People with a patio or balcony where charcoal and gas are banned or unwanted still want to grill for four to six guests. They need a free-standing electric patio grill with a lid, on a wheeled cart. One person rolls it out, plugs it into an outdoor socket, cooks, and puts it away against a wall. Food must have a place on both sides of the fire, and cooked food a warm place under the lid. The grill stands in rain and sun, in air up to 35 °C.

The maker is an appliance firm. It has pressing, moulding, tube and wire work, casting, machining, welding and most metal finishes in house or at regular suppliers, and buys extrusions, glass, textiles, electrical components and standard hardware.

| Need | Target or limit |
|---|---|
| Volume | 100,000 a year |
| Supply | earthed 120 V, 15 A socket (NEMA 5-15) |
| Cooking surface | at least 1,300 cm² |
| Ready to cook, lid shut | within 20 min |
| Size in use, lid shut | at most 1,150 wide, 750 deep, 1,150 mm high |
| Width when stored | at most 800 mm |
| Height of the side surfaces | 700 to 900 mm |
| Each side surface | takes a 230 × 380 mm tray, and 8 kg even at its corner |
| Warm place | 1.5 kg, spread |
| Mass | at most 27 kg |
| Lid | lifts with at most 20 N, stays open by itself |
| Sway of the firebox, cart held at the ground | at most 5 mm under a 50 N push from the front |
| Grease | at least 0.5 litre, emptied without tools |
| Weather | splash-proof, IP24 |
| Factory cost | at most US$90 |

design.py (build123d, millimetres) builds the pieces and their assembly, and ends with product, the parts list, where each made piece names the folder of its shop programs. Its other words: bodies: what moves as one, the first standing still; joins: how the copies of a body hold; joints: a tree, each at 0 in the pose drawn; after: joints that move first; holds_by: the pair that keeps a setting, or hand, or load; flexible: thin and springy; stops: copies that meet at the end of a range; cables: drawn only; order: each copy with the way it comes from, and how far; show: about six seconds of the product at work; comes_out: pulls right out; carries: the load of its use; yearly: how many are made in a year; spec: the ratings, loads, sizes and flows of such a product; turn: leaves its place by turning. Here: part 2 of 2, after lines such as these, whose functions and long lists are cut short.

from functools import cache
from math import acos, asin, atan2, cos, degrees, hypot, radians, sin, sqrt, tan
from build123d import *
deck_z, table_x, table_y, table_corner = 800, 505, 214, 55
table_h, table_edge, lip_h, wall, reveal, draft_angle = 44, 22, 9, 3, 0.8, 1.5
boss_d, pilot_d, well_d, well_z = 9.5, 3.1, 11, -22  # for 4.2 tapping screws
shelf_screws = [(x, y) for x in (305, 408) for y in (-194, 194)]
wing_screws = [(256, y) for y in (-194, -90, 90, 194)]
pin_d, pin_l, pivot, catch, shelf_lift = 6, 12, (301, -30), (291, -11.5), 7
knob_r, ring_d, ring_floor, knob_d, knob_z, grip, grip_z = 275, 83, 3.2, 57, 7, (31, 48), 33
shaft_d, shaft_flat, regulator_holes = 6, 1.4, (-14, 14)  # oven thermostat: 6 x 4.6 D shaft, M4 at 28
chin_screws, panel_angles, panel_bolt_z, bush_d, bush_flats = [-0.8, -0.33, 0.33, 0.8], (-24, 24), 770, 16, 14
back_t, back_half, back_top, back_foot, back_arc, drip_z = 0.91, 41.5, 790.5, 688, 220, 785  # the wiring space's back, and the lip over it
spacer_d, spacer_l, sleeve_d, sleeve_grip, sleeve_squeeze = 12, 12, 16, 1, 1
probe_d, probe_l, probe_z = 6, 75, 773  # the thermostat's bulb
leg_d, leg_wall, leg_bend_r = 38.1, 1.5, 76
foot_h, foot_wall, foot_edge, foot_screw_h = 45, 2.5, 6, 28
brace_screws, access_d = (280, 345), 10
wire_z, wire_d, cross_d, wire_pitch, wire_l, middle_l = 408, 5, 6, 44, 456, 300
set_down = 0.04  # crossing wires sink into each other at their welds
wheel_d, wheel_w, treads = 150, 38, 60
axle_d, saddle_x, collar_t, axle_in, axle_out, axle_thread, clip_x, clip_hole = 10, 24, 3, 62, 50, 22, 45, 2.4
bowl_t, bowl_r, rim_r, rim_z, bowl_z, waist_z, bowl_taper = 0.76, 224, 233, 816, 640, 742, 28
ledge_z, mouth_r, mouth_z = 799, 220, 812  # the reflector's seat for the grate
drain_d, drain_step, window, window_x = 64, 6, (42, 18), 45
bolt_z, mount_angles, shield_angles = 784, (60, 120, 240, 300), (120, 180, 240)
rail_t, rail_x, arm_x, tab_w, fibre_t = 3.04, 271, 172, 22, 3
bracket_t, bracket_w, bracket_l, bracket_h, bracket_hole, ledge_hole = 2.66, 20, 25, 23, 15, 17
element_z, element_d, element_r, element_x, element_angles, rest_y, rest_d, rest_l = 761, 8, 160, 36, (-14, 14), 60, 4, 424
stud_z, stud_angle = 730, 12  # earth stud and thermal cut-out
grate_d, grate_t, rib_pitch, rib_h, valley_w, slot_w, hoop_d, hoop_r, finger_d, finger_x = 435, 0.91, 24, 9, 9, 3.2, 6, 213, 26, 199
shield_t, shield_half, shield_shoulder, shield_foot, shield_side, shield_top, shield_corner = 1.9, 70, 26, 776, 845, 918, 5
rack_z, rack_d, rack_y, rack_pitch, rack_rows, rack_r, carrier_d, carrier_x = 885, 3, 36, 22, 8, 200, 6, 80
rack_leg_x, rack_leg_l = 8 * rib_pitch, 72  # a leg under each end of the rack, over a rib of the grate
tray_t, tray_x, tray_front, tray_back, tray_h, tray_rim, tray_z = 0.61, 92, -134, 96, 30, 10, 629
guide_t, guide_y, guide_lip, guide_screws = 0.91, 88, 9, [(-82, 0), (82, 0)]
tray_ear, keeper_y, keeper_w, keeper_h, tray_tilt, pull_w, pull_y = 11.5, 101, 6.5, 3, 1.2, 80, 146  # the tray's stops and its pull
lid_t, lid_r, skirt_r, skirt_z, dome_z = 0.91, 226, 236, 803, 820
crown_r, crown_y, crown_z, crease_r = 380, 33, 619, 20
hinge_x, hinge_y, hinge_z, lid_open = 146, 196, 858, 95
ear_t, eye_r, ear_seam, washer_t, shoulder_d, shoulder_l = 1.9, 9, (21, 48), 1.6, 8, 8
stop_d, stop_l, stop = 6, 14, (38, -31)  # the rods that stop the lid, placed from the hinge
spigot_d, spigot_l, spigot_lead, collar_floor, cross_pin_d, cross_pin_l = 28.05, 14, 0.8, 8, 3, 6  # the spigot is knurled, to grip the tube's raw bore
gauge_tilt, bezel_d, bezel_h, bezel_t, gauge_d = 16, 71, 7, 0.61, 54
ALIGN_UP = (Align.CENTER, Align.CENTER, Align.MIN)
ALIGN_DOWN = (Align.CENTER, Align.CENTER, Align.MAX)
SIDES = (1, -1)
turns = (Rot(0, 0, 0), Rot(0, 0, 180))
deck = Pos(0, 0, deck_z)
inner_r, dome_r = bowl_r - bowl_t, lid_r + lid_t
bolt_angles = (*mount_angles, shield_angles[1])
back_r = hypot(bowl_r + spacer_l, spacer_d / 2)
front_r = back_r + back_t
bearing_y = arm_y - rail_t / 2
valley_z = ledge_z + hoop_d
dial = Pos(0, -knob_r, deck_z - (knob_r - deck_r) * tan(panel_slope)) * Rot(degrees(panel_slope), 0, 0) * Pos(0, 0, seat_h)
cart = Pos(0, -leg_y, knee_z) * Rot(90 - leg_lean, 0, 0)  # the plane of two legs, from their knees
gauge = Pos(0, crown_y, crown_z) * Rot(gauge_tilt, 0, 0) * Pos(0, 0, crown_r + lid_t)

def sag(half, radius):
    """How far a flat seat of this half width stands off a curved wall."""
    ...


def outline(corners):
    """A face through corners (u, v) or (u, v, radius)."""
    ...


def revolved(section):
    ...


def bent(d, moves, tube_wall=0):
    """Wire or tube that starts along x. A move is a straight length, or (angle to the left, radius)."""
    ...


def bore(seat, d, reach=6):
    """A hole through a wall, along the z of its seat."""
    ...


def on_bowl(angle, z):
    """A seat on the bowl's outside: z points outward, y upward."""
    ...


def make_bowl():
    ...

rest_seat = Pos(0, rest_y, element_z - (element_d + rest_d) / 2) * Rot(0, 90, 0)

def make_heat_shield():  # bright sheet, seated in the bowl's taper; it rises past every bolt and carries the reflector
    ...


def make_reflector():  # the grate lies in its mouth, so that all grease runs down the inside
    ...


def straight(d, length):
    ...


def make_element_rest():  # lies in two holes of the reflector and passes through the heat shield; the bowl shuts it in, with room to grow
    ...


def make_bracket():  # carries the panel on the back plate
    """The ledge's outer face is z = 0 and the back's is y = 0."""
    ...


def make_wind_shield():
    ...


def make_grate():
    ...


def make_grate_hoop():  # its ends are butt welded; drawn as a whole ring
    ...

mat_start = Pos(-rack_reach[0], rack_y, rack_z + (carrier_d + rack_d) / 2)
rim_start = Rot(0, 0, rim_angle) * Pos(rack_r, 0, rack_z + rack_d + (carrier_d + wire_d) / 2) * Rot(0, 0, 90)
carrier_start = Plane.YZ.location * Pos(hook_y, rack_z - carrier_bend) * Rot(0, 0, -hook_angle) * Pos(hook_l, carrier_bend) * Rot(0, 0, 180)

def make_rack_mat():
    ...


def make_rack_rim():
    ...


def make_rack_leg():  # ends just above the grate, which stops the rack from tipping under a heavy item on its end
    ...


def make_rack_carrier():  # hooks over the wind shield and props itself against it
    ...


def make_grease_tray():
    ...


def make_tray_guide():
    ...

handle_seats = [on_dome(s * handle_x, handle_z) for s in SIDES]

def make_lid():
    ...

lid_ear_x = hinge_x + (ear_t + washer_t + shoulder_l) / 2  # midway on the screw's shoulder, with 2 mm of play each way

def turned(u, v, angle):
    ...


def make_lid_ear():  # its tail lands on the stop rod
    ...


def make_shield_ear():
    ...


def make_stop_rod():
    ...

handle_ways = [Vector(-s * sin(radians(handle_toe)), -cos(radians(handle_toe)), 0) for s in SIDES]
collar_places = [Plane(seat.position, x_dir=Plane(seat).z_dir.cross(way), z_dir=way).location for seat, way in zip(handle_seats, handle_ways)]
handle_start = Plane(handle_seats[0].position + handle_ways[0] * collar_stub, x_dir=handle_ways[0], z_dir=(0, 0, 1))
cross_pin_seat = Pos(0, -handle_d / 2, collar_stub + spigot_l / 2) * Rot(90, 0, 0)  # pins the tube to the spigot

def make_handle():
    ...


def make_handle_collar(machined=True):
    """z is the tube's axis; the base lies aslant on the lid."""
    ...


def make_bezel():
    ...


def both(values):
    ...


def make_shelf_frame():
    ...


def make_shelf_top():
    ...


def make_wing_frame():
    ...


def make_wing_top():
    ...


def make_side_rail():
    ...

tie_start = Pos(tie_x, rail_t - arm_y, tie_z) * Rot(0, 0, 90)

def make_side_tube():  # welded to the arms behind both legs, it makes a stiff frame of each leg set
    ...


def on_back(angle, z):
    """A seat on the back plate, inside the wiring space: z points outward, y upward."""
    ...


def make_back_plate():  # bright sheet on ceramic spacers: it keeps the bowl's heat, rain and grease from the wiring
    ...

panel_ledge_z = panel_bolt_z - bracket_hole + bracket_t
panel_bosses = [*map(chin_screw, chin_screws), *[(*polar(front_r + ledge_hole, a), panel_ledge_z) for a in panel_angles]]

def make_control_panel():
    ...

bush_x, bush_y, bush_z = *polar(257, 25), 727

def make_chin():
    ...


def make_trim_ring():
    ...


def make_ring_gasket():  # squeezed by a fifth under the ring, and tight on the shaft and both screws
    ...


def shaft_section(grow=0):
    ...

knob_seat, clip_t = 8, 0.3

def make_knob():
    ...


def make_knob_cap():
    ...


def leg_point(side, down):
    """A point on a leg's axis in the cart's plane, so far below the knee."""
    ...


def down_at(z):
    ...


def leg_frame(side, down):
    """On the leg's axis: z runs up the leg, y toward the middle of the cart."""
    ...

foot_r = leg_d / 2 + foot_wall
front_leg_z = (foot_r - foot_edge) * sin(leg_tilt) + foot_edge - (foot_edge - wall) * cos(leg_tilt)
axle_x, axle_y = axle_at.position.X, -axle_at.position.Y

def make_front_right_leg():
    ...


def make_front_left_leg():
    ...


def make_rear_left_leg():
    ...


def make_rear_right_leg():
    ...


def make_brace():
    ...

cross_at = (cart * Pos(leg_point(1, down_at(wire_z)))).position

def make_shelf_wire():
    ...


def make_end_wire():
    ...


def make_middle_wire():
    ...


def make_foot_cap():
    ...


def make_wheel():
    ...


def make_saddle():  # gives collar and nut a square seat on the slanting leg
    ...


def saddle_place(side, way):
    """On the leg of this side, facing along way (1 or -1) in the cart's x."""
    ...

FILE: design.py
def axle_profile(thread_d):
    """z = 0 is the collar's face toward the leg."""
    r = axle_d / 2
    return [(0, -axle_in), (thread_d / 2 - 0.8, -axle_in), (thread_d / 2, 0.8 - axle_in), (thread_d / 2, axle_thread - axle_in), (r, axle_thread - axle_in + 1.5), (r, 0),
            (9.5, 0), (9.5, collar_t), (r, collar_t), (r, axle_out - 0.8), (r - 0.8, axle_out), (0, axle_out)]

def make_axle():
    with BuildPart() as part:
        add(revolved(outline(axle_profile(axle_d))))
        with BuildSketch(Plane.XY.offset(-axle_in)):
            RegularPolygon(8, 6, major_radius=False)
        extrude(amount=axle_in + axle_out, mode=Mode.INTERSECT)
        add(bore(Pos(0, 0, clip_x) * Rot(0, 90, 0), clip_hole), mode=Mode.SUBTRACT)
    return part.part


# ---------------------------------------------------------------- Bought parts
HEADS = {4: (8, 3.1), 5: (9.5, 3.7), 6: (12, 4.6), 4.2: (8, 3.5), 4.8: (9.1, 4)}
NUTS = {4: (7, 3.2), 5: (8, 4.7), 6: (10, 5.2), 10: (16, 8.4)}


def make_screw(d, length):
    across, high = HEADS[d]
    point = 0.12 * d if d in NUTS else 0.8 * d
    with BuildPart() as part:
        add(revolved(outline([(0, -length), (max(d / 2 - point, 0.4), -length), (d / 2, point - length), (d / 2, 0), (across / 2, 0), (across / 2, high, high / 2), (0, high)])))
        with Locations((0, 0, high)):
            Box(d, d / 5, high, mode=Mode.SUBTRACT)
            Box(d / 5, d, high, mode=Mode.SUBTRACT)
    return part.part


def make_nut(d, collar=0):
    flats, high = NUTS[d]
    with BuildPart() as part:
        with BuildSketch():
            RegularPolygon(flats / 2, 6, major_radius=False)
        extrude(amount=high)
        Cylinder(flats / 2 - 0.3, high + collar, align=ALIGN_UP)
        Hole(d / 2)
    return part.part


def make_washer(inside, outside, t):
    return revolved(outline([(inside / 2, 0), (outside / 2, 0), (outside / 2, t), (inside / 2, t)]))


def make_pin():
    with BuildPart() as part:
        Cylinder(pin_d / 2, pin_l, align=ALIGN_UP)
        chamfer(part.edges().filter_by(GeomType.CIRCLE), pin_d / 10)
    return part.part


def make_wing_nut():
    with BuildPart() as part:
        Cone(6, 4.8, 7.8, align=ALIGN_UP)
        with BuildSketch(Plane.XZ):
            Polygon((0, 2.4), (5, 2.4), (11.4, 7.2), (15, 13.8), (10.2, 15.6), (4, 7.8), (0, 7.8), align=None)
            mirror(about=Plane.YZ)
        extrude(amount=1.2, both=True)
        Hole(3)
    return part.part


def make_hairpin():
    with BuildPart() as part:
        with BuildLine():
            FilletPolyline((-12, 0), (17, 0), (17, 9.5), (6, 3.1), (0, 7.3), (-6, 3.1), (-11, 6.6), radius=[3, 3, 2, 6, 2])
        with BuildSketch(Plane.YZ.offset(-12)):
            Circle(1)
        sweep()
    return part.part


flange_t = 4


def make_element():
    neck, lobe, loop, cold_end = 20, 25, 45, front_r + 4
    first, second = asin((element_x + neck) / (element_r + neck)), asin((loop + lobe) / (element_r - lobe))
    half = [cold_end - (element_r + neck) * cos(first), (degrees(first) - 90, neck), (180 - degrees(first + second), element_r), (90 + degrees(second), lobe), 135]
    with BuildPart() as part:
        with BuildSketch(Plane.XY.offset(-7)):
            Circle(inner_r)
            Circle(inner_r - flange_t, mode=Mode.SUBTRACT)
            with Locations(*[(s * window_x, -inner_r) for s in SIDES]):
                Rectangle(window[0] - 6, 40, mode=Mode.INTERSECT)
        extrude(amount=14)
        add(Pos(element_x, -cold_end) * Rot(0, 0, 90) * bent(element_d, [*half, (-180, loop), *half[::-1]]))
        with Locations(*[(s * element_x, -cold_end, 0) for s in SIDES]):
            Box(0.8, 20, 6.3)  # 6.3 mm blade terminals
        add([bore(Pos(0, 0, -element_z) * on_bowl(a, element_z), 4) for a in element_angles], mode=Mode.SUBTRACT)
    return part.part


regulator_back = -wall - 23
regulator_tabs = [(-12, -14), (12, -14), (-12, 0), (12, 0)]
regulator_earth = Pos(-26, -12, -16)  # a tab on its steel frame, which carries the shaft, the capillary and the trim ring's screws


def make_sleeve(x, d):  # squeezed between bowl and back plate, it seals both holes; its ends are drawn as they lie
    with BuildPart() as part:
        with BuildSketch(Plane.XZ), Locations((x, 0)):
            Circle(sleeve_d / 2)
            Circle((d - sleeve_grip) / 2, mode=Mode.SUBTRACT)
        extrude(amount=front_r)
        Cylinder(back_r + sleeve_squeeze, 2 * sleeve_d, mode=Mode.INTERSECT)
        Cylinder(bowl_r - sleeve_squeeze, 2 * sleeve_d, mode=Mode.SUBTRACT)
    return part.part


def make_probe():  # its collar bears on the back plate
    r = probe_d / 2
    return revolved(outline([(0, -probe_l), (r, -probe_l, 2), (r, 0), (r + 2, 0), (r + 2, 2), (1, 2), (1, 5), (0, 5)]))


def make_regulator():
    with BuildPart() as part:
        with Locations((0, 0, -wall)):
            Box(12, 42, 4, align=ALIGN_DOWN)
        with Locations((0, 0, regulator_back)):
            Box(44, 44, 20, align=ALIGN_UP)
            with Locations(*regulator_tabs):
                Box(6.3, 0.8, 8, align=ALIGN_DOWN)
        with Locations(regulator_earth):
            Box(8, 0.8, 6.3)
        add([bore(Pos(), shaft_d + 0.1, 16), *[bore(Pos(0, y), 4, 10) for y in regulator_holes]], mode=Mode.SUBTRACT)
    return part.part


def make_regulator_shaft():
    with BuildPart() as part:
        with Locations((0, 0, knob_z)):
            Cylinder(shaft_d / 2, knob_z + 16, align=ALIGN_DOWN)
        with BuildSketch(Plane.XY.offset(knob_z)):
            add(shaft_section())
        extrude(amount=16)
    return part.part


def make_knob_clip():  # barbs and spring tongue left out
    with BuildPart() as part:
        with BuildSketch(Plane.XY.offset(knob_z)):
            add(shaft_section(2 * clip_t))
            add(shaft_section(), mode=Mode.SUBTRACT)
        extrude(amount=knob_seat)
    return part.part


def make_shoulder_screw():  # z = 0 is the shoulder's end
    with BuildPart() as part:
        add(revolved(outline([(0, -11), (2.3, -11), (3, -10.3), (3, 0), (shoulder_d / 2, 0), (shoulder_d / 2, shoulder_l), (6.5, shoulder_l), (6.5, shoulder_l + 5.5, 0.6), (0, shoulder_l + 5.5)])))
        with BuildSketch(Plane.XY.offset(shoulder_l + 5.5)):
            RegularPolygon(2, 6, major_radius=False)
        extrude(amount=-3.3, mode=Mode.SUBTRACT)
    return part.part


def make_cut_out():
    with BuildPart() as part:
        Cylinder(8, 10, align=ALIGN_UP)
        Cylinder(2, 6, align=ALIGN_DOWN)
        with Locations((-5, 0, 10), (5, 0, 10)):
            Box(0.8, 6.3, 8, align=ALIGN_UP)
    return part.part


def make_ring_terminal():
    with BuildPart() as part:
        Cylinder(5, 0.8, align=ALIGN_UP)
        with Locations((10, 0, 0)):
            Box(14, 4, 0.8, align=ALIGN_UP)
        with Locations((13, 0, 2)):
            Cylinder(2.2, 9, rotation=(0, 90, 0))
        Hole(2.65)
    return part.part


cord_d = 9


def make_cord_bush():
    r = bush_d / 2
    with BuildPart() as part:
        add(revolved(outline([(cord_d / 2, 0), (r - 0.05, 0), (r - 0.05, wall), (r + 0.5, wall), (r - 1, 9), (cord_d / 2, 9)])))
        Box(bush_flats - 0.1, 2 * bush_d, 20, mode=Mode.INTERSECT)
        add(Pos(0, 0, -3) * make_washer(cord_d, bush_d + 3, 3))
    return part.part


def make_plug():  # NEMA 5-15P
    with BuildPart() as part:
        Box(36, 26, 24, align=ALIGN_UP)
        fillet(part.edges().filter_by(Axis.X), 6)
        with Locations((-26, -6.35, 16), (-26, 6.35, 16)):
            Box(17, 1.5, 6.35)
        with Locations((-28, 0, 16 - 11.9)):
            Cylinder(2.4, 21, rotation=(0, 90, 0))
        with Locations((25, 0, 12)):
            Cone(8, 6, 16, rotation=(0, 90, 0))
    return part.part


def make_thermometer():
    r = gauge_d / 2
    return revolved(outline([(0, -50), (2, -50), (2, -22), (3, -22), (3, 0), (r, 0), (r, 7, 2), (r - 4, 7), (r - 4, 3), (0, 3)]))


def make_thermometer_dial():
    with BuildPart() as part:
        Cylinder(gauge_d / 2 - 4, 1, align=ALIGN_UP)
        with Locations((0, 0, 1)):
            with PolarLocations(18, 13, start_angle=-45, angular_range=270, endpoint=True):
                Box(5, 0.8, 0.6, mode=Mode.SUBTRACT)
            with PolarLocations(6, 1, start_angle=215):
                Box(22, 1.6, 1.6)
    return part.part


# ---------------------------------------------------------------- Where the copies stand
over = Rot(180, 0, 0)


def inside(seat, depth):
    """On the inner side of a wall, facing inward."""
    return seat * Pos(0, 0, -depth) * over


def outside(seat, height):
    return seat * Pos(0, 0, height)


def placed(piece, places):
    return [place * piece for place in places]


decks, carts = [turn * deck for turn in turns], [turn * cart for turn in turns]
bowl_seats = [on_bowl(a, bolt_z) for a in bolt_angles]
bowl_bolts, shield_bolts = [[inside(on_bowl(a, bolt_z), bowl_t + shield_t * rear + sag(6, inner_r)) for a in bolt_angles if (a in shield_angles) == rear] for rear in (False, True)]
plate_bolts = [inside(on_bowl(a, panel_bolt_z), bowl_t + sag(6, inner_r)) for a in panel_angles]
spacers = [*[on_bowl(a, panel_bolt_z) for a in panel_angles], *[on_bowl(a, element_z) for a in element_angles]]
sleeves = [Pos(0, 0, element_z) * Rot(0, a, 0) for a in (0, 180)]
brackets = [on_back(a, panel_bolt_z) * Plane((0, -bracket_hole, 0), x_dir=(-1, 0, 0), z_dir=(0, 1, 0)).location for a in panel_angles]
bowl_nuts = [*[outside(seat, fibre_t + rail_t * (a in mount_angles)) for a, seat in zip(bolt_angles, bowl_seats)], *[outside(on_back(a, panel_bolt_z), bracket_t) for a in panel_angles]]
earth_seat, cut_out_seat, probe_seat = on_back(-stud_angle, stud_z), on_back(stud_angle, stud_z), on_back(0, probe_z)
hinges = [Pos(0, hinge_y, hinge_z) * Rot(0, s * 90, 0) for s in SIDES]
shield_ears, lid_ears = [[Plane.YZ.location * Pos(hinge_y, hinge_z, at) for at in (x, -x - ear_t)] for x in (hinge_x, lid_ear_x)]
stop_rods = [Pos(0, *stop) * outside(h, hinge_x + stop_l / 2 - 2) for h in hinges]
hinge_screws, hinge_nuts = [outside(h, hinge_x + ear_t) for h in hinges], [inside(h, -hinge_x) for h in hinges]
handle_washers = [inside(seat, lid_t + sag(5, lid_r)) for seat in handle_seats]
cross_pins = [outside(place * cross_pin_seat, -cross_pin_l / 2) for place in collar_places]
star_t, small_star_t = 0.6, 0.5  # toothed washers lock the screws; the earth runs from the bare back plate through the element's screws and flanges to the bowl, masked there
earth_screw, earth_tag = inside(earth_seat, back_t + sag(4.75, back_r)), outside(earth_seat, star_t + NUTS[5][1]) * Rot(0, 0, 180)
bond_tag = outside(earth_tag, 0.8) * Rot(0, 0, 135)
stars = [*[inside(Pos(x, y, bowl_z), guide_t) for x, y in guide_screws], earth_seat, outside(bond_tag, 0.8), *[outside(w, 1) for w in handle_washers]]
small_stars = [*[on_back(a, element_z) for a in element_angles], inside(cut_out_seat, back_t + sag(4, back_r))]
short_screws, handle_screws = [Pos(x, y, bowl_z + bowl_t) for x, y in guide_screws], [outside(w, star_t) for w in stars[4:]]
small_nuts = [outside(w, star_t) for w in stars[:4]]
*element_screws, cut_out_nut = [outside(w, small_star_t) for w in small_stars]
regulator_screws = [dial * Pos(0, y, ring_floor) for y in regulator_holes]
table_screws = [d * Pos(x, y, well_z - wall) * over for screws in (wing_screws, shelf_screws) for d in decks for x, y in screws]
panel_screws = [Pos(x, y, z - (bracket_t if z == panel_ledge_z else wall)) * over for x, y, z in panel_bosses]
pivot_pins, catch_pins = [[d * Pos(x, y + pin_l / 2, z) * Rot(90, 0, 0) for d in decks for y in both([bearing_y])] for x, z in (pivot, catch)]
leg_screws = [inside(c * Pos(leg_point(s, down)), -sqrt((leg_d / 2 - leg_wall) ** 2 - HEADS[4.8][0] ** 2 / 4)) for c in carts for s in SIDES for down in brace_screws]
feet = [cart * leg_frame(s, down_at(front_leg_z)) * Pos(0, 0, -wall) for s in SIDES]
foot_screws = [f * Pos(0, foot_r + foot_screw_h * tan(radians(0.6)) + 0.05, foot_screw_h) * Rot(-90, 0, 0) for f in feet]
saddles = [carts[1] * saddle_place(-s, way) for s in SIDES for way in (-s, s)]
axles = [Pos(s * (axle_x + saddle_x), axle_y, wheel_d / 2) * Rot(0, s * 90, 0) for s in SIDES]
axle_nuts = [inside(a, 2 * saddle_x) for a in axles]
wheels = [outside(a, collar_t + 0.3 + wheel_w / 2) for a in axles]
axle_washers, hairpins = [outside(a, clip_x - 3.2) for a in axles], [outside(a, clip_x) for a in axles]
end_wires = [Pos(0, s * cross_at.Y, wire_z) * Rot(0, 90, 0) for s in SIDES]
shelf_wires = [Pos(k * wire_pitch, 0, wire_z + (cross_d + wire_d) / 2 - set_down) * Rot(90, 0, 0) for k in range(-3, 4)]
thermometer = outside(gauge, bezel_h + bezel_t)
wing_nut = inside(gauge, lid_t + sag(6, crown_r))
plug = Pos(60, 300, 0)

if __name__ == "__main__":
    assembly = Compound(children=[
        *placed(make_side_rail(), decks),  # Side rail
        *placed(make_side_tube(), [turn * tie_start for turn in turns]),  # Side tube
        carts[0] * make_front_right_leg(),  # Front right leg-1
        carts[0] * make_front_left_leg(),  # Front left leg-1
        carts[1] * make_rear_right_leg(),  # Rear right leg-1
        carts[1] * make_rear_left_leg(),  # Rear left leg-1
        *placed(make_brace(), carts),  # Brace
        *placed(make_screw(4.8, 13), leg_screws),  # Brace screw
        *placed(make_end_wire(), end_wires),  # End wire
        Pos(0, 0, wire_z) * Rot(0, 90, 0) * make_middle_wire(),  # Middle wire-1
        *placed(make_shelf_wire(), shelf_wires),  # Shelf wire
        *placed(make_foot_cap(), feet),  # Foot cap
        *placed(make_screw(4.2, 9.5), foot_screws),  # Foot screw
        *placed(make_saddle(), saddles),  # Saddle washer

        *placed(make_axle(), axles),  # Axle
        *placed(make_nut(10, 3), axle_nuts),  # Axle nut
        *placed(make_wheel(), wheels),  # Wheel
        *placed(make_washer(10.5, 20, 2), axle_washers),  # Axle washer
        *placed(make_hairpin(), hairpins),  # Hairpin clip

        Pos() * make_bowl(),  # Bowl-1
        Pos() * make_heat_shield(),  # Heat shield-1
        Pos() * make_reflector(),  # Reflector-1
        rest_seat * make_element_rest(),  # Element rest-1
        Pos(0, 0, element_z) * make_element(),  # Element-1
        *placed(make_screw(4, 20), element_screws),  # Element screw
        Pos() * make_back_plate(),  # Back plate-1
        *placed(make_screw(6, 25), plate_bolts),  # Plate screw
        *placed(make_washer(6.4, spacer_d, spacer_l), spacers),  # Spacer
        *placed(make_sleeve(element_x, element_d), sleeves),  # Element sleeve
        Pos(0, 0, probe_z) * make_sleeve(0, probe_d),  # Probe sleeve-1
        probe_seat * make_probe(),  # Probe-1
        cut_out_seat * make_cut_out(),  # Thermal cut-out-1
        cut_out_nut * make_nut(4),  # Cut-out nut-1
        earth_screw * make_screw(5, 16),  # Earth stud-1
        *placed(make_washer(5.3, 10, star_t), stars),  # Toothed washer
        *placed(make_washer(4.3, 8, small_star_t), small_stars),  # Small toothed washer
        *placed(make_ring_terminal(), [earth_tag, bond_tag]),  # Earth terminal
        *placed(make_nut(5), small_nuts),  # Small nut
        *placed(make_screw(5, 8), short_screws),  # Short screw
        Pos(0, 0, bowl_z) * make_tray_guide(),  # Tray guide-1
        Pos(0, 0, tray_z) * make_grease_tray(),  # Grease tray-1
        *placed(make_bracket(), brackets),  # Bracket
        *placed(make_screw(6, 14), bowl_bolts),  # Bowl screw
        *placed(make_screw(6, 16), shield_bolts),  # Shield screw
        *placed(make_nut(6, 0.8), bowl_nuts),  # Bowl nut
        *placed(make_washer(6.4, 16, fibre_t), bowl_seats),  # Fibre washer
        Pos() * make_wind_shield(),  # Wind shield-1
        *placed(make_shield_ear(), shield_ears),  # Shield ear
        *placed(make_stop_rod(), stop_rods),  # Stop rod
        Pos(0, 0, ledge_z + hoop_d / 2) * make_grate_hoop(),  # Grate hoop-1
        Pos(0, 0, valley_z) * make_grate(),  # Grate-1
        *placed(make_rack_carrier(), [Pos(s * carrier_x, 0, 0) * carrier_start for s in SIDES]),  # Rack carrier
        mat_start * make_rack_mat(),  # Rack mat-1
        rim_start * make_rack_rim(),  # Rack rim-1
        *placed(make_rack_leg(), [Pos(s * rack_leg_x, rack_y, rack_z + (carrier_d - rack_leg_l) / 2) for s in SIDES]),  # Rack leg
        Pos() * make_lid(),  # Lid-1
        *placed(make_lid_ear(), lid_ears),  # Lid ear
        *placed(make_washer(shoulder_d + 0.4, 16, washer_t), hinge_screws),  # Hinge washer
        *placed(make_shoulder_screw(), hinge_screws),  # Hinge screw
        *placed(make_nut(6, 0.8), hinge_nuts),  # Hinge nut
        handle_start.location * make_handle(),  # Handle-1
        *placed(make_handle_collar(), collar_places),  # Handle collar
        *placed(make_washer(5.3, 10, 1), handle_washers),  # Handle washer
        *placed(make_screw(5, 10), handle_screws),  # Handle screw
        *placed(straight(cross_pin_d, cross_pin_l), cross_pins),  # Handle pin
        gauge * make_bezel(),  # Bezel-1
        thermometer * make_thermometer(),  # Thermometer-1
        outside(thermometer, 3) * make_thermometer_dial(),  # Thermometer dial-1
        outside(thermometer, 5.5) * straight(gauge_d - 8, 1.2),  # Thermometer glass-1
        wing_nut * make_wing_nut(),  # Wing nut-1
        *placed(make_wing_frame(), decks),  # Wing frame
        *placed(make_wing_top(), decks),  # Wing top
        *placed(make_shelf_frame(), decks),  # Shelf frame
        *placed(make_shelf_top(), decks),  # Shelf top
        *placed(make_pin(), pivot_pins),  # Pivot pin
        *placed(make_pin(), catch_pins),  # Catch pin
        *placed(make_screw(4.2, 16), table_screws),  # Table screw
        Pos() * make_control_panel(),  # Control panel-1
        Pos() * make_chin(),  # Chin-1
        *placed(make_screw(4.2, 16), panel_screws),  # Panel screw
        dial * make_ring_gasket(),  # Ring gasket-1
        dial * make_trim_ring(),  # Trim ring-1
        dial * make_regulator(),  # Regulator-1
        dial * make_regulator_shaft(),  # Regulator shaft-1
        *placed(make_screw(4, 10), regulator_screws),  # Regulator screw
        dial * make_knob(),  # Knob-1
        dial * make_knob_clip(),  # Knob clip-1
        outside(dial, grip_z) * make_knob_cap(),  # Knob cap-1
        Pos(bush_x, bush_y, bush_z) * make_cord_bush(),  # Cord bush-1
        plug * make_plug(),  # Plug-1
    ])


# ---------------------------------------------------------------- The product
def made(material, finish, *names):
    return {n: {"folder": n.lower().replace(" ", "_"), "material": material, "finish": finish} for n in names}


def thread(d, pitch, male, place, z0, z1):
    return {"male": male, "d": d, "pitch": pitch, "from": list(outside(place, z0).position), "to": list(outside(place, z1).position)}


def names(name, *numbers):
    return [f"{name}-{n}" for n in numbers]


def pins(kind, shelf):
    return names(f"{kind} pin", 2 * shelf - 1, 2 * shelf)


def put(copies, way=(0, 0, 1), travel=60, **more):
    return {"put": [copies] if isinstance(copies, str) else copies, "from": list(way), "travel": travel, **more}


def fit(name, places, numbers=None, travel=25):
    """One step for each copy, which comes along its own z."""
    return [put(f"{name}-{n}", Plane(places[n - 1]).z_dir, travel) for n in numbers or range(1, len(places) + 1)]


def group(name, first, *steps):
    return {"group": name, "steps": [{"put": first}, *steps]}


def cable(d, finish, *points):
    points = [Vector(p.position if isinstance(p, Location) else p) for p in points]
    ways = [(points[min(k + 1, len(points) - 1)] - points[max(k - 1, 0)]).normalized() for k in range(len(points))]
    return {"d": d, "finish": finish, "through": [["frame", list(p), list(w)] for p, w in zip(points, ways)]}


def regulator_tab(k, back=6):
    return dial * Pos(*regulator_tabs[k], regulator_back - back)


cord_end = (bush_x, bush_y, bush_z + 12)
element_tabs, cut_out_tabs = [(s * element_x, -front_r - 12, element_z) for s in SIDES], [cut_out_seat * Pos(x, 0, 16) for x in (-5, 5)]
steel, nylon = "steel DC01", "PA6-GF30"
regulator_name, gauge_name = "capillary thermostat 50 to 320 C, 120 V 20 A, with two-pole switch, off detent and earth tab", "bimetal lid thermometer 50 to 350 C, with borosilicate window"
shelf_sides = (("right", 1, 1), ("left", 2, -1))

product = {
    "name": "Electric patio grill",
    "yearly": 100000,
    "pieces": {
        **made(steel, "#62686b paint", "Lid", "Lid ear"),
        **made(steel, "black paint", "Bowl", "Reflector", "Wind shield", "Shield ear", "Grate", "Tray guide", "Grease tray"),
        **made("mild steel S235", "black paint", "Grate hoop", "Stop rod"),
        **made("structural steel S355", "#5d5a68 paint", "Side rail"),
        **made("mild steel S235", "#5d5a68 paint", "Side tube", "Front right leg", "Front left leg", "Rear right leg", "Rear left leg"),
        **made("mild steel S235", "chrome", "End wire", "Middle wire", "Shelf wire", "Rack mat", "Rack rim", "Rack leg"),
        **made("structural steel S355", "chrome", "Rack carrier"),
        **made("stainless steel 304", "stainless steel", "Bracket", "Element rest", "Bezel", "Handle"),
        **made("stainless steel 430", "stainless steel", "Heat shield", "Back plate"),
        **made("silicone", "black rubber", "Ring gasket"),
        **made("aluminium A380", "chrome", "Handle collar"),
        **made("PP", "black plastic", "Brace", "Foot cap", "Wheel"),
        **made(nylon, "black plastic", "Wing frame", "Shelf frame", "Saddle washer", "Knob"),
        **made(nylon, "#cbcad0 plastic", "Wing top", "Shelf top"),
        **made(nylon + " V0", "#b9b8c2 plastic", "Control panel"),
        **made(nylon + " V0", "black plastic", "Chin"),
        **made("PC-ABS", "chrome", "Trim ring", "Knob cap"),
        "Axle": {**made("cold-heading steel C10C", "zinc steel", "Axle")["Axle"], "threads": [thread(10, 1.5, True, Pos(), axle_thread - axle_in, -axle_in)]},
        **{n: {"bought": size} for n, size in {
            "Brace screw": "TAPPING 4.8x13", "Foot screw": "TAPPING 4.2x9.5", "Table screw": "TAPPING 4.2x16", "Panel screw": "TAPPING 4.2x16",
            "Element screw": "ISO7045 M4x20", "Regulator screw": "ISO7045 M4x10", "Short screw": "ISO7045 M5x8", "Earth stud": "ISO7045 M5x16", "Handle screw": "ISO7045 M5x10",
            "Bowl screw": "ISO7045 M6x14", "Shield screw": "ISO7045 M6x16", "Plate screw": "ISO7045 M6x25", "Cut-out nut": "ISO4032 M4", "Small nut": "ISO4032 M5",
            "Axle nut": "ISO7040 M10", "Wing nut": "DIN315 M6", "Axle washer": "ISO7089 M10"}.items()},
        **{n: {"bought": "all-metal prevailing torque lock nut ISO 7042 M6", "material": "steel", "finish": "zinc steel", "grams": 2.5, "threads": [thread(6, 1, False, Pos(), 0, 6)]} for n in ("Bowl nut", "Hinge nut")},
        **{n: {"bought": "ISO2338 6x12", "material": "stainless steel 304", "finish": "stainless steel"} for n in ("Pivot pin", "Catch pin")},
        "Hinge screw": {"bought": "shoulder screw 8 x 8, M6, with hexagon recess (ISO 7379 form)", "material": "stainless steel 304", "finish": "stainless steel", "grams": 10, "threads": [thread(6, 1, True, Pos(), 0, -11)]},
        "Handle pin": {"bought": "slotted spring pin ISO 8752 3x6", "material": "stainless spring steel 301", "finish": "stainless steel", "grams": 0.3},  # drawn solid, at its fitted size
        "Knob clip": {"bought": "barbed knob spring clip for a 6 mm D shaft", "material": "spring steel", "finish": "blackened steel", "grams": 0.4, "flexible": True},
        **{n: {"bought": f"heat-resistant fibre washer {size}", "material": "fibre", "finish": "#8a8478 paint"}
           for n, size in (("Fibre washer", "6.4 x 16 x 3"), ("Hinge washer", "8.4 x 16 x 1.6"), ("Handle washer", "5.3 x 10 x 1"))},
        "Spacer": {"bought": "steatite ceramic spacer 6.4 x 12 x 12", "material": "ceramic", "finish": "white plastic", "grams": 2.5},
        **{n: {"bought": f"silicone sealing sleeve {d - sleeve_grip} x {sleeve_d} x {spacer_l + 2 * sleeve_squeeze}, 250 C", "material": "silicone", "finish": "black rubber"} for n, d in (("Element sleeve", element_d), ("Probe sleeve", probe_d))},
        "Probe": {"bought": "sensing bulb 6 x 75 with collar, on the regulator's capillary", "material": "stainless steel 304", "finish": "stainless steel", "grams": 10},
        "Hairpin clip": {"bought": "hairpin clip 2 mm for a 10 mm shaft", "material": "spring steel", "finish": "zinc steel", "flexible": True},
        "Element": {"bought": "tubular heating element 120 V 1750 W with flange, at most 2% over its rating", "material": "stainless steel 304", "finish": "blackened steel", "grams": 420,
                    "threads": [thread(4, 0.7, False, Pos(0, 0, -element_z) * on_bowl(a, element_z), -bowl_t, -bowl_t - flange_t) for a in element_angles]},
        "Thermal cut-out": {"bought": "stud-mounted ceramic one-shot thermal cut-out (thermal fuse) 142 C 120 V 20 A", "material": "ceramic", "finish": "white plastic", "grams": 8, "threads": [thread(4, 0.7, True, Pos(), 0, -6)]},
        **{n: {"bought": f"serrated toothed lock washer DIN 6798 A M{d}", "material": "spring steel", "finish": "zinc steel"}  # drawn flat
           for n, d in (("Toothed washer", 5), ("Small toothed washer", 4))},
        "Earth terminal": {"bought": "crimp ring terminal M5 for 14 AWG", "material": "copper", "finish": "tin", "grams": 1},
        "Regulator": {"bought": regulator_name, "material": "bakelite", "finish": "black plastic", "grams": 55, "threads": [thread(4, 0.7, False, Pos(0, y), -wall, -10) for y in regulator_holes]},
        "Regulator shaft": {"bought": regulator_name, "material": "steel", "finish": "zinc steel", "grams": 8},
        "Thermometer": {"bought": gauge_name, "material": "stainless steel 304", "finish": "chrome", "grams": 35, "threads": [thread(6, 1, True, Pos(), 0, -22)]},
        "Thermometer dial": {"bought": gauge_name, "material": "aluminium", "finish": "white paint", "grams": 3},
        "Thermometer glass": {"bought": gauge_name, "material": "borosilicate glass", "finish": "clear", "grams": 5},
        "Cord bush": {"bought": "snap-in strain relief cord clamp grommet for 9 mm cord", "material": "PA6", "finish": "black plastic", "grams": 2},
        "Plug": {"bought": "NEMA 5-15P earthed mains plug 125 V 15 A", "material": "PVC", "finish": "black plastic", "grams": 40},
    },
    "bodies": {
        "frame": ["Bowl-1"],
        "lid": ["Lid-1", "Handle-1", *[f"{n}-{k}" for n in ("Lid ear", "Handle collar", "Handle pin", "Handle washer", "Handle screw") for k in (1, 2)], *names("Toothed washer", 5, 6),
                "Bezel-1", "Thermometer-1", "Thermometer dial-1", "Thermometer glass-1", "Wing nut-1"],
        "knob": ["Knob-1", "Knob cap-1", "Knob clip-1", "Regulator shaft-1"],
        "tray": ["Grease tray-1"],
        **{f"{side} shelf": [f"Shelf frame-{n}", f"Shelf top-{n}", *pins("Pivot", n), *pins("Catch", n), *names("Table screw", *range(5 + 4 * n, 9 + 4 * n))] for side, n, _ in shelf_sides},
        **{f"{side} wheel": [f"Wheel-{n}"] for side, n, _ in shelf_sides},
    },
    "joins": [
        *[[f"{end} {side} leg-1", f"Side rail-{n}", "weld"] for side, n, _ in shelf_sides for end in ("Front", "Rear")],  # MIG, as is the next line
        *[[f"Side tube-{n}", f"Side rail-{n}", "weld"] for n in (1, 2)],
        *[[f"{ear} ear-{n}", other, "weld"] for n in (1, 2) for ear, other in (("Lid", "Lid-1"), ("Shield", "Wind shield-1"), ("Shield", f"Stop rod-{n}"))],  # TIG
        *[[f"Shelf wire-{k}", cross, "weld"] for k in range(1, 8) for cross in ("End wire-1", "End wire-2", "Middle wire-1")],  # resistance welds, as are the next two lines
        *[[wire, "Rack mat-1", "weld"] for wire in ("Rack carrier-1", "Rack carrier-2", "Rack rim-1", "Rack leg-1", "Rack leg-2")],
        ["Grate-1", "Grate hoop-1", "weld"],
        *[[carrier, "Wind shield-1", "rests"] for carrier in names("Rack carrier", 1, 2)],  # they hang by their hooks
        ["Heat shield-1", "Bowl-1", "rests"], ["Reflector-1", "Heat shield-1", "rests"], ["Element rest-1", "Reflector-1", "rests"], ["Grate hoop-1", "Reflector-1", "rests"],
        ["Probe-1", "Probe sleeve-1", "press"],
        *[[f"Handle collar-{n}", other, "press"] for n in (1, 2) for other in ("Handle-1", f"Handle pin-{n}")],
        *[[f"Hairpin clip-{n}", f"Axle-{n}", "clamp"] for n in (1, 2)],
        ["Knob clip-1", "Knob-1", "press"], ["Knob clip-1", "Regulator shaft-1", "clamp"], ["Knob cap-1", "Knob-1", "glue"], ["Cord bush-1", "Chin-1", "snap"],
    ],
    "joints": [
        {"name": "lid", "type": "hinge", "on": "frame", "moves": "lid", "at": [0, hinge_y, hinge_z], "axis": [-1, 0, 0], "range": [0, lid_open],
         "holds_by": "hand"},  # its weight holds it shut on the rim, and open on the stop rods, past its balance point
        {"name": "knob", "type": "hinge", "on": "frame", "moves": "knob", "at": list(dial.position), "axis": list(-Plane(dial).z_dir), "range": [0, 270], "holds_by": ["Regulator-1", "Regulator shaft-1"]},
        {"name": "tray", "type": "turn-slide", "on": "frame", "moves": "tray", "at": [0, -guide_y, tray_z - tray_t], "axis": [0, *turned(1, 0, tray_tilt)], "about": [1, 0, 0],
         "range": {"slide": [0, keeper_y - tray_front + 12], "turn": [0, tray_tilt]}, "after": {"tray.turn": tray_tilt}, "comes_out": True, "holds_by": "hand"},  # its back is lifted over the keepers, then it pulls out
        *[{"name": f"{side} shelf", "type": "turn-slide", "on": "frame", "moves": f"{side} shelf", "at": [s * pivot[0], 0, deck_z + pivot[1]], "axis": [0, 0, 1], "about": [0, s, 0],
           "range": {"slide": [0, shelf_lift], "turn": [0, 90]}, "after": {f"{side} shelf.slide": shelf_lift},
           "holds_by": "hand"} for side, _, s in shelf_sides],  # the hand carries it only once lifted; when level, its catch pins lie behind the horns
        *[{"name": f"{side} wheel", "type": "hinge", "on": "frame", "moves": f"{side} wheel", "at": list(wheels[n - 1].position), "axis": [1, 0, 0]}
          for side, n, _ in shelf_sides],
    ],
    "stops": [
        {"joint": "lid", "at": 0, "between": ["Lid-1", "Bowl-1"]}, {"joint": "lid", "at": lid_open, "between": ["Lid ear-1", "Stop rod-1"]},
        *[{"joint": f"tray.{move}", "at": 0, "between": ["Grease tray-1", "Tray guide-1"]} for move in ("slide", "turn")],
        *[{"joint": f"{side} shelf.slide", "at": at, "between": [pins("Pivot", n)[0], f"Side rail-{n}"]} for side, n, _ in shelf_sides for at in (0, shelf_lift)],
        *[{"joint": f"{side} shelf.turn", "at": 90, "between": [pins("Catch", n)[0], f"Side rail-{n}"]} for side, n, _ in shelf_sides],
    ],
    "cables": [  # 14 AWG; the leads end in crimped receptacles, and the cord hangs in loose loops
        cable(cord_d, "black rubber", cord_end, (bush_x, bush_y, bush_z - 8), (124, -226, 711), (150, -212, 722), (180, -208, 748), (200, -200, 733), (208, -175, 708), (222, -125, 702), (236, -100, 720), (240, -60, 738),
              (235, 60, 700), (205, 170, 660), (185, 240, 560), (140, 275, 450), (100, 278, 400), (50, 274, 420), (0, 270, 456), (-50, 274, 420), (-45, 280, 350), (40, 284, 335),
              (170, 270, 320), (218, 262, 150), (212, 280, 40), (160, 300, 8), plug * Pos(33, 0, 12)),
        cable(3, "black glass fibre", cord_end, (84, -246, 736), (50, -261, 718), regulator_tab(1)),  # live
        cable(3, "red glass fibre", regulator_tab(3), (28, -253, 724), cut_out_tabs[0]),
        cable(3, "red glass fibre", cut_out_tabs[1], (56, -254, 744), element_tabs[0]),
        cable(3, "white glass fibre", element_tabs[1], (-34, -252, 742), regulator_tab(2)),
        cable(3, "white glass fibre", regulator_tab(0), (0, -258, 712), (56, -258, 712), (86, -248, 730), cord_end),  # neutral
        cable(3, "green glass fibre", cord_end, (88, -242, 728), (58, -252, 709), (0, -250, 704), (-70, -246, 714), earth_tag * Pos(16, 0, 2)),  # earth
        cable(3, "green glass fibre", bond_tag * Pos(16, 0, 2), (-38, -256, 717), (-39, -269, 730), dial * regulator_earth),  # earths the regulator's frame and the plated ring
        cable(1.2, "stainless steel", outside(probe_seat, 5), (-8, -247, 773), (-50, -246, 774), (-66, -252, 756), (-42, -264, 746), dial * Pos(-22, 0, -16)),  # the capillary; its spare length is left out
    ],
    "order": [
        *[group(f"{side} legs", [f"Side rail-{n}"], put(f"Side tube-{n}", (0, 0, -1)), put(f"Front {side} leg-1", (0, -1, 0)), put(f"Rear {side} leg-1", (0, 1, 0))) for side, n, _ in shelf_sides],
        group("wire shelf", ["Middle wire-1", *names("End wire", 1, 2)], put(names("Shelf wire", *range(1, 8)))),
        group("grate", ["Grate hoop-1"], put("Grate-1")),
        group("rack", names("Rack carrier", 1, 2), put("Rack mat-1"), put("Rack rim-1"), put(names("Rack leg", 1, 2), (0, 0, -1))),
        group("wind shield", ["Wind shield-1"], put(names("Shield ear", 1, 2), (0, 1, 0)), *fit("Stop rod", stop_rods)),

        group("liners", ["Heat shield-1"], put("Reflector-1", travel=170), put("Element rest-1", (1, 0, 0), rest_l + 20)),
        group("handle", ["Handle-1"], *[put(f"Handle collar-{n}", -handle_ways[n - 1], 20) for n in (1, 2)], *fit("Handle pin", cross_pins)),
        group("thermometer", ["Thermometer-1", "Thermometer dial-1", "Thermometer glass-1"]),
        group("lid", ["Lid-1"], put(names("Lid ear", 1, 2), (0, 1, 0)), put("@handle", (0, -1, 0)), *fit("Handle washer", handle_washers), *fit("Toothed washer", stars, (5, 6)),
              *fit("Handle screw", handle_screws), *fit("Bezel", [gauge]), put("@thermometer", Plane(gauge).z_dir), *fit("Wing nut", [wing_nut], travel=50)),
        group("back plate", ["Back plate-1"], *fit("Earth stud", [earth_screw]), *fit("Toothed washer", stars, (3,)), *fit("Small nut", small_nuts, (3,)),
              *fit("Earth terminal", [earth_tag, bond_tag]), *fit("Toothed washer", stars, (4,)), *fit("Small nut", small_nuts, (4,)),
              *fit("Thermal cut-out", [cut_out_seat]), *fit("Small toothed washer", small_stars, (3,)), *fit("Cut-out nut", [cut_out_nut])),

        group("firebox", ["Bowl-1"], put("Tray guide-1", (0, 0, -1)), *fit("Short screw", short_screws), *fit("Toothed washer", stars, (1, 2)), *fit("Small nut", small_nuts, (1, 2)),
              put([*names("Spacer", 1, 2, 3, 4), *names("Element sleeve", 1, 2), "Probe sleeve-1"], (0, -1, 0)), put("@back plate", (0, -1, 0)), put(names("Bracket", 1, 2), (0, -1, 0)),
              *fit("Plate screw", plate_bolts, travel=45), *fit("Bowl nut", bowl_nuts, (6, 7))),
        group("knob", ["Knob-1"], put("Knob clip-1", -Plane(dial).z_dir, 15), *fit("Knob cap", [dial])),
        group("controls", ["Control panel-1"], put(["Regulator-1", "Regulator shaft-1"], -Plane(dial).z_dir, 35), *fit("Ring gasket", [dial]), *fit("Trim ring", [dial]), *fit("Regulator screw", regulator_screws),
              put("@knob", Plane(dial).z_dir, 30)),
        group("chin", ["Chin-1"], put("Cord bush-1", (0, 0, -1))),
        {"put": ["@right legs"]}, put("@wire shelf", (-1, 0, 0)), put("@left legs", (-1, 0, 0)), *fit("Brace", carts, travel=60), *fit("Brace screw", leg_screws, travel=55),
        *[put(f"Foot cap-{n}", -Plane(feet[n - 1]).z_dir) for n in (1, 2)], *fit("Foot screw", foot_screws),
        *fit("Saddle washer", saddles), *fit("Axle", axles, travel=70), *fit("Axle nut", axle_nuts), *fit("Wheel", wheels, travel=60), *fit("Axle washer", axle_washers),
        *[put(f"Hairpin clip-{n}", Plane(hairpins[n - 1]).x_dir, 30) for n in (1, 2)],
        put("@firebox", travel=200), put("@wind shield"), put(names("Fibre washer", *range(1, 6)), (0, 0, -1), 200),
        *fit("Bowl screw", bowl_bolts, travel=45), *fit("Shield screw", shield_bolts, travel=45), *fit("Bowl nut", bowl_nuts, range(1, 6)),
        put("@liners", travel=290), {"put": ["Element-1"], "path": [[0, 48, 0], [0, 0, 170]]},
        *fit("Small toothed washer", small_stars, (1, 2)), *fit("Element screw", element_screws), *fit("Probe", [probe_seat], travel=probe_l + 5),
        *[step for _, n, s in shelf_sides for step in (
            {"put": [f"Wing frame-{n}"], "path": [[0, 0, -40], [s * 160, 0, 0]]}, put(f"Wing top-{n}"),
            put(pins("Pivot", n), (0, -1, 0), 15), put(f"Shelf frame-{n}", (0, 0, -1)), put(pins("Catch", n)), put(f"Shelf top-{n}"))],
        *fit("Table screw", table_screws, travel=40),
        {"put": ["@controls"], "path": [[0, 0, 6.5], [0, -100, 0]]}, *fit("Panel screw", panel_screws, (5, 6)), {"put": ["@chin"], "path": [[0, -3, -6], [0, -60, -60]]}, *fit("Panel screw", panel_screws, (1, 2, 3, 4), 45),
        put("@grate", travel=130), put("@rack", travel=100), {"put": ["Grease tray-1"], "path": [[0, 0, keeper_h + 0.4], [0, 280, 0]]},
        put("@lid", travel=120), put(names("Hinge washer", 1, 2), (0, 1, 0), 30), *fit("Hinge screw", hinge_screws), *fit("Hinge nut", hinge_nuts, travel=13),
        put("Plug-1", (0, 1, 0), 30),  # moulded on the cord, which is wired in before the chin goes on
    ],
    "show": [
        {"move": {"knob": 240}, "seconds": 1}, {"move": {"lid": lid_open, "tray.turn": tray_tilt}, "seconds": 1.5},
        {"move": {"right shelf.slide": shelf_lift, "left shelf.slide": shelf_lift, "tray.slide": 140}, "seconds": 0.7},
        {"move": {"right shelf.turn": 90, "left shelf.turn": 90, "tray.slide": 0}, "seconds": 1.3}, {"move": {"lid": 0, "knob": 0, "tray.turn": 0}, "seconds": 1.5},
    ],
    "carries": [{"on": ["Shelf top-1"], "newtons": 90}, {"on": ["Shelf top-2"], "newtons": 90}, {"on": ["Grate-1"], "newtons": 40}, {"on": ["Rack mat-1"], "newtons": 20},
                {"on": names("Shelf wire", *range(1, 8)), "newtons": 50}],
    "spec": {"size": [1011, 650, 1011], "volts": 120, "watts": 1750, "ip": 24, "hot": {"Element-1": 750},
             "loads": [{"joint": "lid", "newtons": 30}, {"on": "Bowl-1", "newtons": 50, "way": [0, 1, 0]}]},
}
